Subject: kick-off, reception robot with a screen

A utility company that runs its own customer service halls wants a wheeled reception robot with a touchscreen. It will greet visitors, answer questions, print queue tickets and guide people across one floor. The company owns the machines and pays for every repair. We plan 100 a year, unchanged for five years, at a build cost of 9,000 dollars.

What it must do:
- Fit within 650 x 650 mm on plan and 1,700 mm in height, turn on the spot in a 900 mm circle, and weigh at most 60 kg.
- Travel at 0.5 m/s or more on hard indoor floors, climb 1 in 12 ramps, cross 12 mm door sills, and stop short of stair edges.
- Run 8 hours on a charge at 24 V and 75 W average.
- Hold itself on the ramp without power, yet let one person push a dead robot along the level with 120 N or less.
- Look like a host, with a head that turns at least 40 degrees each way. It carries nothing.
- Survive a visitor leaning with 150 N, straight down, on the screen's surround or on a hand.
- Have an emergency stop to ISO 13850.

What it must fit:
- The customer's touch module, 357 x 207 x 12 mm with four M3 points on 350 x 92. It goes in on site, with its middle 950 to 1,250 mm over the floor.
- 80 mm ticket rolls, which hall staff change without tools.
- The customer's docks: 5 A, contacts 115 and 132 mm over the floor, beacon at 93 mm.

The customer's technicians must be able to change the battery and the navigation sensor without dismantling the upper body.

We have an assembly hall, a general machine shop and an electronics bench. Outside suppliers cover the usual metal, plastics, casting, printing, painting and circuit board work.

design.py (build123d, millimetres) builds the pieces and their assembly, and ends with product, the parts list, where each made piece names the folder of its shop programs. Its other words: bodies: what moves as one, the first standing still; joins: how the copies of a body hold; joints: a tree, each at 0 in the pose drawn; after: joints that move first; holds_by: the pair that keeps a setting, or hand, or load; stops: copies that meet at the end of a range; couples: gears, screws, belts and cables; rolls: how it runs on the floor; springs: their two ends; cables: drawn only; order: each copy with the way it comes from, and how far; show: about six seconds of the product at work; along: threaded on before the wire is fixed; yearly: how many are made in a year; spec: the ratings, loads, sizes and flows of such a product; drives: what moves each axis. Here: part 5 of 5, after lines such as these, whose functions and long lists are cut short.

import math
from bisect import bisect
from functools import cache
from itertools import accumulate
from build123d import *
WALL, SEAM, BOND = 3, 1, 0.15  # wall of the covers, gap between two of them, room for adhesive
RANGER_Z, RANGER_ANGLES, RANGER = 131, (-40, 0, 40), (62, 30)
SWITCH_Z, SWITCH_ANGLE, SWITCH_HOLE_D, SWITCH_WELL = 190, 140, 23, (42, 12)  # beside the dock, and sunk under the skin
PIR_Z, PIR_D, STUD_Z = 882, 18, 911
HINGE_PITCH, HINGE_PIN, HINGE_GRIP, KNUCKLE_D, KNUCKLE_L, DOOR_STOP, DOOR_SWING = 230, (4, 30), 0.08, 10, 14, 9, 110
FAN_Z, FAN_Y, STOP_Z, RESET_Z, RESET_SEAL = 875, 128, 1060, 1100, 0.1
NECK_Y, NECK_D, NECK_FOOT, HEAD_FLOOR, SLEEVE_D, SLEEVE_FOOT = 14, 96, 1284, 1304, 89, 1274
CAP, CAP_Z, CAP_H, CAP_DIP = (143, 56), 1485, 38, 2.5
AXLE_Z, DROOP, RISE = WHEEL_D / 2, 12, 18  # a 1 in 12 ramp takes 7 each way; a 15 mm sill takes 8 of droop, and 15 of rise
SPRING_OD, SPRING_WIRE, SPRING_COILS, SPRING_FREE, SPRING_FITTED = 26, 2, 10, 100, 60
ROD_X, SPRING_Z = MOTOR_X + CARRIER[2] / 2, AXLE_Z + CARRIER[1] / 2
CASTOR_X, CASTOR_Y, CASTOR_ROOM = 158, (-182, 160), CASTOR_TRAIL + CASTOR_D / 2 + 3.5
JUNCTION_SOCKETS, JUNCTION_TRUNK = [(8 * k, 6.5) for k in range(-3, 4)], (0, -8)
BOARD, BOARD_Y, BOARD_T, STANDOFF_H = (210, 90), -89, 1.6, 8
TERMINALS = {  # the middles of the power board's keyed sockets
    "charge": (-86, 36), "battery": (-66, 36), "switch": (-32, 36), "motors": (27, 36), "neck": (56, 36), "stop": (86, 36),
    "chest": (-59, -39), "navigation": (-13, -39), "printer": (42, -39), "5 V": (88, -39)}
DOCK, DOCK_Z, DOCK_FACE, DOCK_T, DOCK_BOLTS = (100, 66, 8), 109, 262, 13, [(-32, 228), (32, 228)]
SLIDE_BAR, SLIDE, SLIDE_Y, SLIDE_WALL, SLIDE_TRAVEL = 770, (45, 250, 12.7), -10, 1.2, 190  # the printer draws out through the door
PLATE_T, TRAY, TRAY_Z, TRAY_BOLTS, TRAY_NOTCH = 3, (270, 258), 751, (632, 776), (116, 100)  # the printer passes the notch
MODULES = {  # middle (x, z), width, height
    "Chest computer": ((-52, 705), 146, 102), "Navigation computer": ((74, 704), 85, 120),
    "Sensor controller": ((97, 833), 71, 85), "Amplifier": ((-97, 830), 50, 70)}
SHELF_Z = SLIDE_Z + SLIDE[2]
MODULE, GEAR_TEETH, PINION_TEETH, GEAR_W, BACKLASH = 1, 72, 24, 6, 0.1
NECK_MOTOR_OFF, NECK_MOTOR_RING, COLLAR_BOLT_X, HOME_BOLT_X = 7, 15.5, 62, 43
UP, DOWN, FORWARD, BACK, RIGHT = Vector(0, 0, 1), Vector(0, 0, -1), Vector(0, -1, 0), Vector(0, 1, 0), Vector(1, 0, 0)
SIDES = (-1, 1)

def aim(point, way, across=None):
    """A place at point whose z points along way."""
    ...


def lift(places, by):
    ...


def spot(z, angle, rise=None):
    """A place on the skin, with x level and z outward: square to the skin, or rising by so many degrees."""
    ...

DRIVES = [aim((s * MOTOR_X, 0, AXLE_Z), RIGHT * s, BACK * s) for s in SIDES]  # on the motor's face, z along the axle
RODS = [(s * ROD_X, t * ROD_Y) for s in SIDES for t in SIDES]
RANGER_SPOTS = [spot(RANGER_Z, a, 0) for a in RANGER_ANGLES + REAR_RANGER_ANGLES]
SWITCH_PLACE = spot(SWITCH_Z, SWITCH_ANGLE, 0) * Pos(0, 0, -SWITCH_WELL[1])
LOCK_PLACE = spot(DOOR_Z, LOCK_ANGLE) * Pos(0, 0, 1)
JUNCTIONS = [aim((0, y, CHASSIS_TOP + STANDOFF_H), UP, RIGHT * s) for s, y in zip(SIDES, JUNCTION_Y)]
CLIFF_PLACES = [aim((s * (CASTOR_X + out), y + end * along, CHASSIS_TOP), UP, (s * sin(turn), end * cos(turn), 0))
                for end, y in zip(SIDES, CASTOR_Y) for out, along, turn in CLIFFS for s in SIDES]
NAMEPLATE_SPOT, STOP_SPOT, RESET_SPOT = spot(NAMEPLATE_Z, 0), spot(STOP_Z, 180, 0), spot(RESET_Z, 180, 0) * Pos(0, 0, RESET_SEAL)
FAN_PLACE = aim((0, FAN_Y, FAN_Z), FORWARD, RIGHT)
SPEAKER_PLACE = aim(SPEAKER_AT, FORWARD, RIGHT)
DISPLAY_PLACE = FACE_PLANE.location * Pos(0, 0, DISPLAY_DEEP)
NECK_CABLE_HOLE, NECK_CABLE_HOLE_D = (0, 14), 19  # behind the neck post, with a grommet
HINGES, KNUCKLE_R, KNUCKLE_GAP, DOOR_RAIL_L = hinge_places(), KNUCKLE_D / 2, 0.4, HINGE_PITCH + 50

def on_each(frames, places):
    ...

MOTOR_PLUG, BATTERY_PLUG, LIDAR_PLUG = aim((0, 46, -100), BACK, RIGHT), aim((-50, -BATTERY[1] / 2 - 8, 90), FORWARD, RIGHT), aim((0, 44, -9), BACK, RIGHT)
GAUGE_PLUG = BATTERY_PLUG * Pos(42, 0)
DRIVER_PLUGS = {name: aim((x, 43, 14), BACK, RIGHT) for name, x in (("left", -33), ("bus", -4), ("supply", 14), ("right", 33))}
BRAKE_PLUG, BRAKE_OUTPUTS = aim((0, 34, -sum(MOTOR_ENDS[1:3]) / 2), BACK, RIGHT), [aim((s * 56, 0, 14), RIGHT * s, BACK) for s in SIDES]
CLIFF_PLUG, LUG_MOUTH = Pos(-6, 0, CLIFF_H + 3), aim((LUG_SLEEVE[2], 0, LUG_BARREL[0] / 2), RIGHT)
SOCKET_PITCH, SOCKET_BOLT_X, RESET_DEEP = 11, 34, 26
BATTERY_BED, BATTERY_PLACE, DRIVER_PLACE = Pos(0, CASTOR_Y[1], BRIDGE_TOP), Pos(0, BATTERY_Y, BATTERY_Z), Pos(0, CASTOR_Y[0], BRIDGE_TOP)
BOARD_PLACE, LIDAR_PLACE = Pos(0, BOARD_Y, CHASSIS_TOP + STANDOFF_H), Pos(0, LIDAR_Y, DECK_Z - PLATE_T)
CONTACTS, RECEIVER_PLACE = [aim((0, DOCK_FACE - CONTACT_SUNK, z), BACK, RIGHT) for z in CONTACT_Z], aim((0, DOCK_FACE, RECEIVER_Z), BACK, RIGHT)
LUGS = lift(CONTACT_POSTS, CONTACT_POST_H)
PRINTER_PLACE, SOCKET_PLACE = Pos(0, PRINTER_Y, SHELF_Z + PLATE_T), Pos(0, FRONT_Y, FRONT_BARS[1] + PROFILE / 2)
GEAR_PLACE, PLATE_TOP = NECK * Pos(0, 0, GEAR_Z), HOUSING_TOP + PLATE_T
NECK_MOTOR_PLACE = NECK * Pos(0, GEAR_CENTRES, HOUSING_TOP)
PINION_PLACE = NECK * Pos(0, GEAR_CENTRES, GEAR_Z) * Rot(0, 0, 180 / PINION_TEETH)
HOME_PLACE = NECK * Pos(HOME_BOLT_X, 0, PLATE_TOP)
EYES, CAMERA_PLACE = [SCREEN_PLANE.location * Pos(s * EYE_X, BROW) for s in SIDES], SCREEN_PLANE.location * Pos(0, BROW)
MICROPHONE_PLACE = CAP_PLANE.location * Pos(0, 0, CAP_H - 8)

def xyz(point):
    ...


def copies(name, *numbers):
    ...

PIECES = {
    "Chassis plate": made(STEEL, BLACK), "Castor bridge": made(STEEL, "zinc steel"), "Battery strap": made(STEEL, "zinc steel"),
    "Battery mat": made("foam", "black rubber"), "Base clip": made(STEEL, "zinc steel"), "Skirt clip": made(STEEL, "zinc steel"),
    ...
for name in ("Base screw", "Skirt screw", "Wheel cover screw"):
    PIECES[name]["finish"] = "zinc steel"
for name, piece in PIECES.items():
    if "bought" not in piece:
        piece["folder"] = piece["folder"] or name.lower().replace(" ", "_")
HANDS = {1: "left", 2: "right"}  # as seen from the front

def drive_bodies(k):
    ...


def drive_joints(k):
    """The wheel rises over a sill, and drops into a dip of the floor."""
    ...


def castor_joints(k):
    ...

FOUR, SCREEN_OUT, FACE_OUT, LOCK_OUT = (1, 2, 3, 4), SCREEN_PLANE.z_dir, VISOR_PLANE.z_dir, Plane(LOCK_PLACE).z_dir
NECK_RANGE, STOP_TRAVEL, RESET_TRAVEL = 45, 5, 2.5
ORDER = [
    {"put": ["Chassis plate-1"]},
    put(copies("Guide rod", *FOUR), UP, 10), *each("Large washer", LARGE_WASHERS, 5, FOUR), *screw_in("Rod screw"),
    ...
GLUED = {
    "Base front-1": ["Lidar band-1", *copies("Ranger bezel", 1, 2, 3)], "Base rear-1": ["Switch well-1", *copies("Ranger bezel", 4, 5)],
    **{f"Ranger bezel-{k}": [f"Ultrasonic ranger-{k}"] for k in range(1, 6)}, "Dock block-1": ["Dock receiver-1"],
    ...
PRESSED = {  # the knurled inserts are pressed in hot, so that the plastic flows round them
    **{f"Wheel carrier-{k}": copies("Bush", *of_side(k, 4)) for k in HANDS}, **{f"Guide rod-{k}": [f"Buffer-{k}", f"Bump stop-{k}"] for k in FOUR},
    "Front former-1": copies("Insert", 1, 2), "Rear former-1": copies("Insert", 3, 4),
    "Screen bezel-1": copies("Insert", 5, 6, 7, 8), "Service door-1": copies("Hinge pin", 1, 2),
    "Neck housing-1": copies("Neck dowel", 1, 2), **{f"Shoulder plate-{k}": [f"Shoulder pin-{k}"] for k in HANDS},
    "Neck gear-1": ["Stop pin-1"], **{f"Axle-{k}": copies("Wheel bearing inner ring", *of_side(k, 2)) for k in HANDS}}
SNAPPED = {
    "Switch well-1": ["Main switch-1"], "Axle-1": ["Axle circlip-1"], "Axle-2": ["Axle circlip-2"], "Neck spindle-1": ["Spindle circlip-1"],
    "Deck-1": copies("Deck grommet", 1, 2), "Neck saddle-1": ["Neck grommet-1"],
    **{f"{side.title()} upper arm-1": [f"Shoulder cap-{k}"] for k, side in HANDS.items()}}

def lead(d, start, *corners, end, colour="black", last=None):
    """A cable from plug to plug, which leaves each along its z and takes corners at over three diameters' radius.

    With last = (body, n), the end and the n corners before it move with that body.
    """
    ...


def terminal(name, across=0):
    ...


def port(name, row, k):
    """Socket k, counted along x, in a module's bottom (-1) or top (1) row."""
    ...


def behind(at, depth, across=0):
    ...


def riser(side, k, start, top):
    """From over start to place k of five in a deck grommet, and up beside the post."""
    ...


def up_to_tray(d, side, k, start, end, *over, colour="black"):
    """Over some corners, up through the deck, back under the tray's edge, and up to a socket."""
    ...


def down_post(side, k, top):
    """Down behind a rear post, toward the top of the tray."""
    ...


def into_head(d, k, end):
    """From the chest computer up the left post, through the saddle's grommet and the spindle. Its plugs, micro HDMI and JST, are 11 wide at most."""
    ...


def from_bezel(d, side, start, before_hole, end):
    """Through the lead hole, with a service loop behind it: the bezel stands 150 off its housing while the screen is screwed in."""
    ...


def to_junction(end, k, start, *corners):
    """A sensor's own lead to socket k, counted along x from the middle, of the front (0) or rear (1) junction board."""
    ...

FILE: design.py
def cliff_leads(end, side):
    """From the two sensors at one castor; that of the outboard one passes over the castor's wheel."""
    out, y, s = SIDES[end], CASTOR_Y[end], SIDES[side]
    ahead, beside = (CLIFF_PLACES[4 * end + 2 * k + side] * CLIFF_PLUG for k in (0, 1))
    return [to_junction(end, 3 * s, ahead, (s * 55, y + out * 50, 69)),
            to_junction(end, 2 * s, beside, (beside.position.X, beside.position.Y, 86), (s * 110, y - out * 44, 86), (s * 48, y - out * 44, 74))]


def ranger_lead(k, end, side, level, *over):
    """With a service loop under the bridge, inside its spacers: the lead is plugged while the cover still stands 300 off."""
    out, y, s = SIDES[end], CASTOR_Y[end], side or 1
    loop = [(s * 62, y + out * 58, level), (s * 62, y - out * 34, level), (-s * 62, y - out * 34, level), (-s * 62, y + out * 30, level)]
    back = [(-s * 8, y + out * 30, level - 14)] if end else []
    return to_junction(end, -side, behind(RANGER_SPOTS[k], 20), *over, *loop, *back)


CHEST, NAVIGATION, SENSORS, AMPLIFIER = MODULES
UNDER_TRAY, OVER_TRAY, NECK_WAY = TRAY_Z - TRAY[1] / 2 - 11, TRAY_Z + TRAY[1] / 2 + 18, NECK_Y + NECK_CABLE_HOLE[1]
PRINTER_PLUGS = [PRINTER_PLACE * Pos(x, 0, 64) for x in (-40, -25)]
CONTACT_LEADS, TRUNKS = on_each(LUGS, [LUG_MOUTH]), on_each(JUNCTIONS, [Pos(*JUNCTION_TRUNK, BOARD_T)])
EYE_DEEP, PLUG_Y, DRIVER_BUS = WALL + 8, BOARD_Y + TERMINALS["battery"][1], DRIVER_PLACE * DRIVER_PLUGS["bus"]

CABLES = [
    lead(8, BATTERY_PLACE * BATTERY_PLUG, (-66, 10, 188), (-66, PLUG_Y, 188), end=terminal("battery"), colour="red"),
    lead(3, BATTERY_PLACE * GAUGE_PLUG, (-8, -40, 170), (-8, -114, 160), (-8, -114, DRIVER_BUS.position.Z), end=DRIVER_BUS * Pos(-4, 0), colour="blue"),
    lead(5, behind(SWITCH_PLACE, 25), (142, 105, SWITCH_Z), (205, 105, 236), (205, 140, 175), (195, 150, 125), (150, 100, 125), (150, 92, 170), (138, 50, 170),
         (10, 50, 170), (0, -20, 160), (-32, PLUG_Y, 160), end=terminal("switch"), colour="red"),  # with a service loop for the rear cover
    lead(3, CONTACT_LEADS[0], lift(CONTACT_LEADS, 25)[0].position, (-40, 240, 54), (-46, 130, 54), (-80, 60, 54), (-80, 60, 170), (-89, PLUG_Y, 170),
         end=terminal("charge", -1.5), colour="red"),
    lead(3, CONTACT_LEADS[1], lift(CONTACT_LEADS, 25)[1].position, (40, 240, 54), (-40, 126, 54), (-73, 60, 54), (-73, 60, 163), (-83, PLUG_Y, 163),
         end=terminal("charge", 1.5)),
    lead(6, terminal("motors"), (27, PLUG_Y, DRIVER_BUS.position.Z), end=DRIVER_PLACE * DRIVER_PLUGS["supply"], colour="red"),
    *[lead(7, DRIVER_PLACE * DRIVER_PLUGS[side], (s * 33, -108, 186), (s * 46, 0, 186), end=at * MOTOR_PLUG, last=(f"{side} drive", 1))
      for side, s, at in zip(HANDS.values(), SIDES, DRIVES)],
    *[lead(3, DRIVER_PLACE * output, (s * 67, CASTOR_Y[0], 150), (s * 22, -140, 160), (s * 22, -90, 176), (s * 22, 0, 176), end=at * BRAKE_PLUG, last=(f"{side} drive", 1))
      for side, s, at, output in zip(HANDS.values(), SIDES, DRIVES, BRAKE_OUTPUTS)],
    *[cable for end in (0, 1) for side in (0, 1) for cable in cliff_leads(end, side)],
    *[ranger_lead(1 + s, 0, s, 91 + 3 * s, (s * 62, -240, RANGER_Z)) for s in SIDES], ranger_lead(1, 0, 0, 82, (0, -259, 82)),
    *[ranger_lead(k, 1, s, 92 + 2 * s, (s * 90, 226, 92 + 2 * s)) for k, s in enumerate(SIDES, 3)],
    to_junction(1, 0, behind(RECEIVER_PLACE, DOCK_T + 5), (0, 233, 68)),
    up_to_tray(5, 0, 2, terminal("chest"), port(CHEST, -1, 1), colour="orange"),
    up_to_tray(4, 0, 0, terminal("navigation"), port(NAVIGATION, -1, 0), colour="orange"),
    up_to_tray(4, 0, 1, terminal("5 V"), port(CHEST, -1, 2), colour="white"),
    lead(4, terminal("printer"), *riser(0, 4, terminal("printer"), OVER_TRAY), end=PRINTER_PLUGS[0], colour="red", last=("drawer", 0)),
    lead(4, terminal("stop"), *riser(0, 3, terminal("stop"), UNDER_TRAY + 5), (-66, 92, UNDER_TRAY + 5), (-66, 92, 1005), (5, 118, 1005),
         end=STOP_SPOT * aim((-5, -19, -39), FORWARD), colour="yellow"),
    lead(3, STOP_SPOT * aim((0, 19, -39), BACK), end=behind(RESET_SPOT, RESET_DEEP), colour="yellow"),
    up_to_tray(4, 1, 2, DRIVER_BUS * Pos(3, 0), port(NAVIGATION, -1, 2), (-1, -122.8, 150), colour="blue"),
    lead(3.5, LIDAR_PLACE * LIDAR_PLUG, (60, -40, 240), (85.5, -13.2, 240), (85.5, -13.2, UNDER_TRAY + 5), (57.5, 73, UNDER_TRAY + 5), end=port(NAVIGATION, -1, 1)),
    up_to_tray(4.5, 1, 4, TRUNKS[0], port(SENSORS, -1, 3), (0, TRUNKS[0].position.Y, 168), (72, -150, 168), (72, -70, 160)),
    up_to_tray(4.5, 1, 0, TRUNKS[1], port(SENSORS, -1, 2), (0, TRUNKS[1].position.Y, 72), (60, 66, 72)),
    up_to_tray(4, 1, 1, terminal("neck"), port(SENSORS, -1, 1), colour="red"),
    lead(4, port(NAVIGATION, 1, 0), end=port(CHEST, 1, 10), colour="blue"),
    lead(4, port(NAVIGATION, 1, 2), end=port(SENSORS, -1, 0)),
    lead(3.5, port(CHEST, 1, 4), end=port(AMPLIFIER, -1, 2)),
    lead(3, behind(SPEAKER_PLACE, 32), (-70, -90, 640), (-70, 0, 720), (-86, 0, OVER_TRAY), (-86, 71.4, OVER_TRAY), end=port(AMPLIFIER, 1, 2)),
    lead(3.5, port(CHEST, 1, 5), (-63, 73, 780), (-63, 73, OVER_TRAY + 10), (-75, -25, OVER_TRAY + 10), end=PRINTER_PLUGS[1], last=("drawer", 0)),
    lead(3, behind(spot(PIR_Z, 0, 0), 14), (75, -100, OVER_TRAY), (75, 71.4, OVER_TRAY), end=port(SENSORS, 1, 0)),
    *[lead(1.5, Pos(2 * s, 0) * port(SENSORS, -1, 4), (94 + 2 * s, 100, 780), (96 + 2 * s, 118, FAN_Z + 2 * s), end=FAN_PLACE * aim((30, 2 * s, 8), RIGHT),
           colour=colour, last=("door", 1)) for s, colour in zip(SIDES, ("black", "red"))],
    lead(6, SOCKET_PLACE * aim((0, 12, 12), BACK), (-74, 81.3, SOCKET_PLACE.position.Z + 12), end=port(CHEST, 1, 3)),
    from_bezel(3, -1, behind(CAMERA_PLACE, WALL + 10), -137, port(CHEST, 1, 0)),
    lead(2.5, behind(EYES[0], EYE_DEEP), end=behind(EYES[1], EYE_DEEP, 6)),
    from_bezel(2.5, 1, behind(EYES[1], EYE_DEEP, -6), -150, port(SENSORS, 1, 4)),
    lead(4, NECK_MOTOR_PLACE * aim((0, NECK_MOTOR_OFF + 11, -66.8), DOWN), *down_post(1, 2, 1132), end=port(SENSORS, 1, 2)),
    lead(2.5, HOME_PLACE * Pos(9, 0, 3.4), (52, 62, PLATE_TOP + 12.7), (52, 62, 1141), *down_post(1, 1, 1141), end=port(SENSORS, 1, 3)),
    into_head(4, 0, DISPLAY_PLACE * Pos(45, 0)), into_head(3.5, 1, behind(MICROPHONE_PLACE, 8))]

product = {
    "name": "Reception service robot",
    "yearly": 100,
    "pieces": PIECES,  # without the chest screen, which goes into the open bay at commissioning
    "bodies": {
        "frame": ["Chassis plate-1"], **drive_bodies(1), **drive_bodies(2),
        **{f"castor {part} {k}": [f"Castor {part}-{k}"] for k in FOUR for part in ("fork", "wheel")},
        "head": [
            *[f"{name}-1" for name in (
                "Neck spindle", "Spindle circlip", "Neck gear", "Gear set screw", "Stop pin", "Home magnet", "Neck sleeve", "Head bracket", "Face display",
                "Head rear", "Head front", "Visor", "Boom", "Head cap", "Microphone array")],
            *[copy for name in ("Neck bearing inner ring", "Ear", "Head tab screw") for copy in copies(name, 1, 2)],
            *[copy for name in ("Head screw", "Display screw", "Head shell screw") for copy in copies(name, *FOUR)]],
        "pinion": ["Neck gearmotor shaft-1", "Neck pinion-1", "Pinion set screw-1"],
        "door": [*[f"{name}-1" for name in ("Service door", "Fan", "Fan guard", "Lock barrel", "Lock nut")], *copies("Fan screw", *FOUR), *copies("Hinge pin", 1, 2)],
        "drawer": ["Slide runner-1", "Printer shelf-1", "Ticket printer-1", *copies("Printer screw", *FOUR), *copies("Shelf screw", 1, 2)],
        "lock": ["Lock plug-1", "Lock cam-1"], "stop button": ["Stop button head-1"], "reset button": ["Reset button-1"], "main switch": ["Main switch rocker-1"]},
    "joins": [[b, a, how] for how, pairs in (("glue", GLUED), ("press", PRESSED), ("snap", SNAPPED)) for a, others in pairs.items() for b in others],

    "joints": [
        *drive_joints(1), *drive_joints(2), *[joint for k in FOUR for joint in castor_joints(k)],
        {"name": "neck", "type": "hinge", "on": "frame", "moves": "head", "at": xyz(GEAR_PLACE.position), "axis": xyz(UP), "range": [-NECK_RANGE, NECK_RANGE]},
        {"name": "neck pinion", "type": "hinge", "on": "frame", "moves": "pinion", "at": xyz(PINION_PLACE.position), "axis": xyz(UP)},
        {"name": "stop button", "type": "slide", "on": "frame", "moves": "stop button", "at": xyz(STOP_SPOT.position), "axis": xyz(FORWARD),
         "range": [0, STOP_TRAVEL], "holds_by": ["Stop button head-1", "Stop button body-1"]},  # it latches down, and a twist frees it
        {"name": "main switch", "type": "hinge", "on": "frame", "moves": "main switch", "at": xyz(SWITCH_PLACE.position), "axis": list(-Plane(SWITCH_PLACE).x_dir),
         "range": [0, 20], "holds_by": ["Main switch rocker-1", "Main switch-1"]},
        {"name": "reset button", "type": "slide", "on": "frame", "moves": "reset button", "at": xyz(RESET_SPOT.position), "axis": xyz(FORWARD),
         "range": [0, RESET_TRAVEL]},
        {"name": "door", "type": "hinge", "on": "frame", "moves": "door", "at": xyz(HINGES[0].position), "axis": list(-Plane(HINGES[0]).z_dir),
         "range": [0, DOOR_SWING], "after": {"lock": 90}, "holds_by": ["Lock cam-1", "Lock rail-1"]},
        {"name": "lock", "type": "hinge", "on": "door", "moves": "lock", "at": xyz(LOCK_PLACE.position), "axis": list(Plane(LOCK_PLACE).z_dir),
         "range": [0, 90], "holds_by": ["Lock plug-1", "Lock barrel-1"]},
        {"name": "drawer", "type": "slide", "on": "frame", "moves": "drawer", "at": [0, SLIDE_Y, SHELF_Z], "axis": xyz(BACK),
         "range": [0, SLIDE_TRAVEL], "after": {"lock": 90, "door": DOOR_SWING}, "holds_by": ["Slide runner-1", "Slide channel-1"]}],
    "stops": [
        {"joint": f"{HANDS[k]} suspension", "at": at, "between": [f"Bush-{4 * k - 3 + shift}", f"{stop}-{k + 1}"]}
        for k in HANDS for at, shift, stop in ((-DROOP, 0, "Buffer"), (RISE, 2, "Bump stop"))] + [
        {"joint": "door", "at": at, "between": ["Service door-1", stop]} for at, stop in ((0, "Lock rail-1"), (DOOR_SWING, "Hinge rail-1"))],
    "couples": [{"follows": "neck pinion", "drive": "neck", "ratio": -GEAR_TEETH / PINION_TEETH, "between": ["Neck pinion-1", "Neck gear-1"]}],
    "springs": [
        {"copy": f"Spring-{n}", "from": [f"{HANDS[(n + 1) // 2]} drive", [x, y, SPRING_Z]], "to": ["frame", [x, y, SPRING_Z + SPRING_FITTED]]}
        for n, (x, y) in enumerate(RODS, 1)],
    "rolls": {"along": xyz(FORWARD), "wheels": [
        *[[f"{side} wheel", f"Tyre-{k}"] for k, side in HANDS.items()], *[[f"castor wheel {k}", f"Castor wheel-{k}"] for k in FOUR]]},
    # Wheels: 0.19 N m at 3.8 A, 50 to 1 at 80%; the driver's limit of 5 A gives the peak. Neck: 0.7 N m, 3 to 1 at 90%, with hard stops at 49 degrees.
    # The driver brakes at 1.5 m/s2 at most, also when its supply drops: 30 N m, against the 35 that would lift the rear castors.
    # It starts, and stops in reverse, at half that rate: 15 N m, against the 25 or more that would lift the front ones.
    # In reverse it runs at 0.4 m/s at most, so that it stops before a rear castor reaches an edge that its cliff sensor has seen.
    # On ramps it brakes at 0.6 m/s2 and runs at 0.3 m/s at most; it starts, and stops in reverse, at 0.3 m/s2, and reverses at 0.2 m/s at most.
    # Without current each motor's brake holds 3 N m at its wheel; a 1 in 12 ramp asks 1.9.
    "drives": [
        *[{"joint": f"{side} wheel", "by": [f"Wheel gearmotor-{k}", f"Wheel gearmotor shaft-{k}"], "rated": 7.6, "peak": 10, "speed": 360, "brake": True}
          for k, side in HANDS.items()],
        {"joint": "neck", "by": ["Neck gearmotor-1", "Neck gearmotor shaft-1"], "rated": 1.9, "peak": 3.8, "speed": 70}],
    # 24 V (29.2 on the dock): battery (30 A) > main fuse 15 A > main switch (16 A) > power board; 15 A at most.
    #   The dock charges with 5 A, through a 7.5 A fuse and a diode: with the robot on, 3.2 A reach the battery, and make up a day's 600 Wh in 7 h.
    #   The battery's gauge reports charge, current and temperature by CAN, and so tells that the robot has docked.
    # 24 V motors, 11.2 A peak: two 16 A relays in series. Either contact of the stop button drops both, and only the reset button closes them again.
    #   A 0.2 A resettable fuse guards the resistor that charges the driver first. A diode across each relay returns the braking current of a stop to the battery.
    #   > motor driver > each gear motor (5 A peak), with its Hall sensors and encoder in the same cable, and each brake's coil (0.1 A).
    #   The driver brakes electrically, lets the brakes fall in at rest, and takes its orders by CAN from the navigation computer.
    #   > 2 A fuse > the sensor controller's bridge > neck motor (1 A peak) with encoder. Two more cores tell the controller of a stop, or of a welded relay.
    # 23.4 V 1.5 A, regulated: ticket printer. 12 V 2.5 A: chest computer, and from it amplifier > speaker, and the screen's socket.
    # 12 V 1.4 A: navigation computer > lidar, and sensor controller > home sensor, presence and motion sensors, fan,
    #   and a nine-core trunk to each junction board > four cliff sensors, and three rangers (front) or two and the dock receiver (rear).
    # 5 V 2 A: the chest computer's USB ports > camera, microphones and face display.
    "cables": CABLES,  # each holds the two or more cores of its circuit, and is tied to the posts every 150 mm
    "order": ORDER,
    "show": [
        {"move": {"roll": 500}, "seconds": 1.6}, {"move": {"neck": 40}, "seconds": 0.8}, {"move": {"neck": -40}, "seconds": 1.4},
        {"move": {"neck": 0}, "seconds": 0.8}, {"move": {"roll": 0}, "seconds": 1.6}],
    "spec": {"grams": 51000, "size": [None, None, CAP_Z + CAP_H], "volts": 24, "watts": 75, "run_hours": 8,
             "loads": [{"on": name, "newtons": 150, "way": xyz(DOWN)} for name in ("Screen bezel-1", "Right hand-1")]},  # a visitor leans on them
}
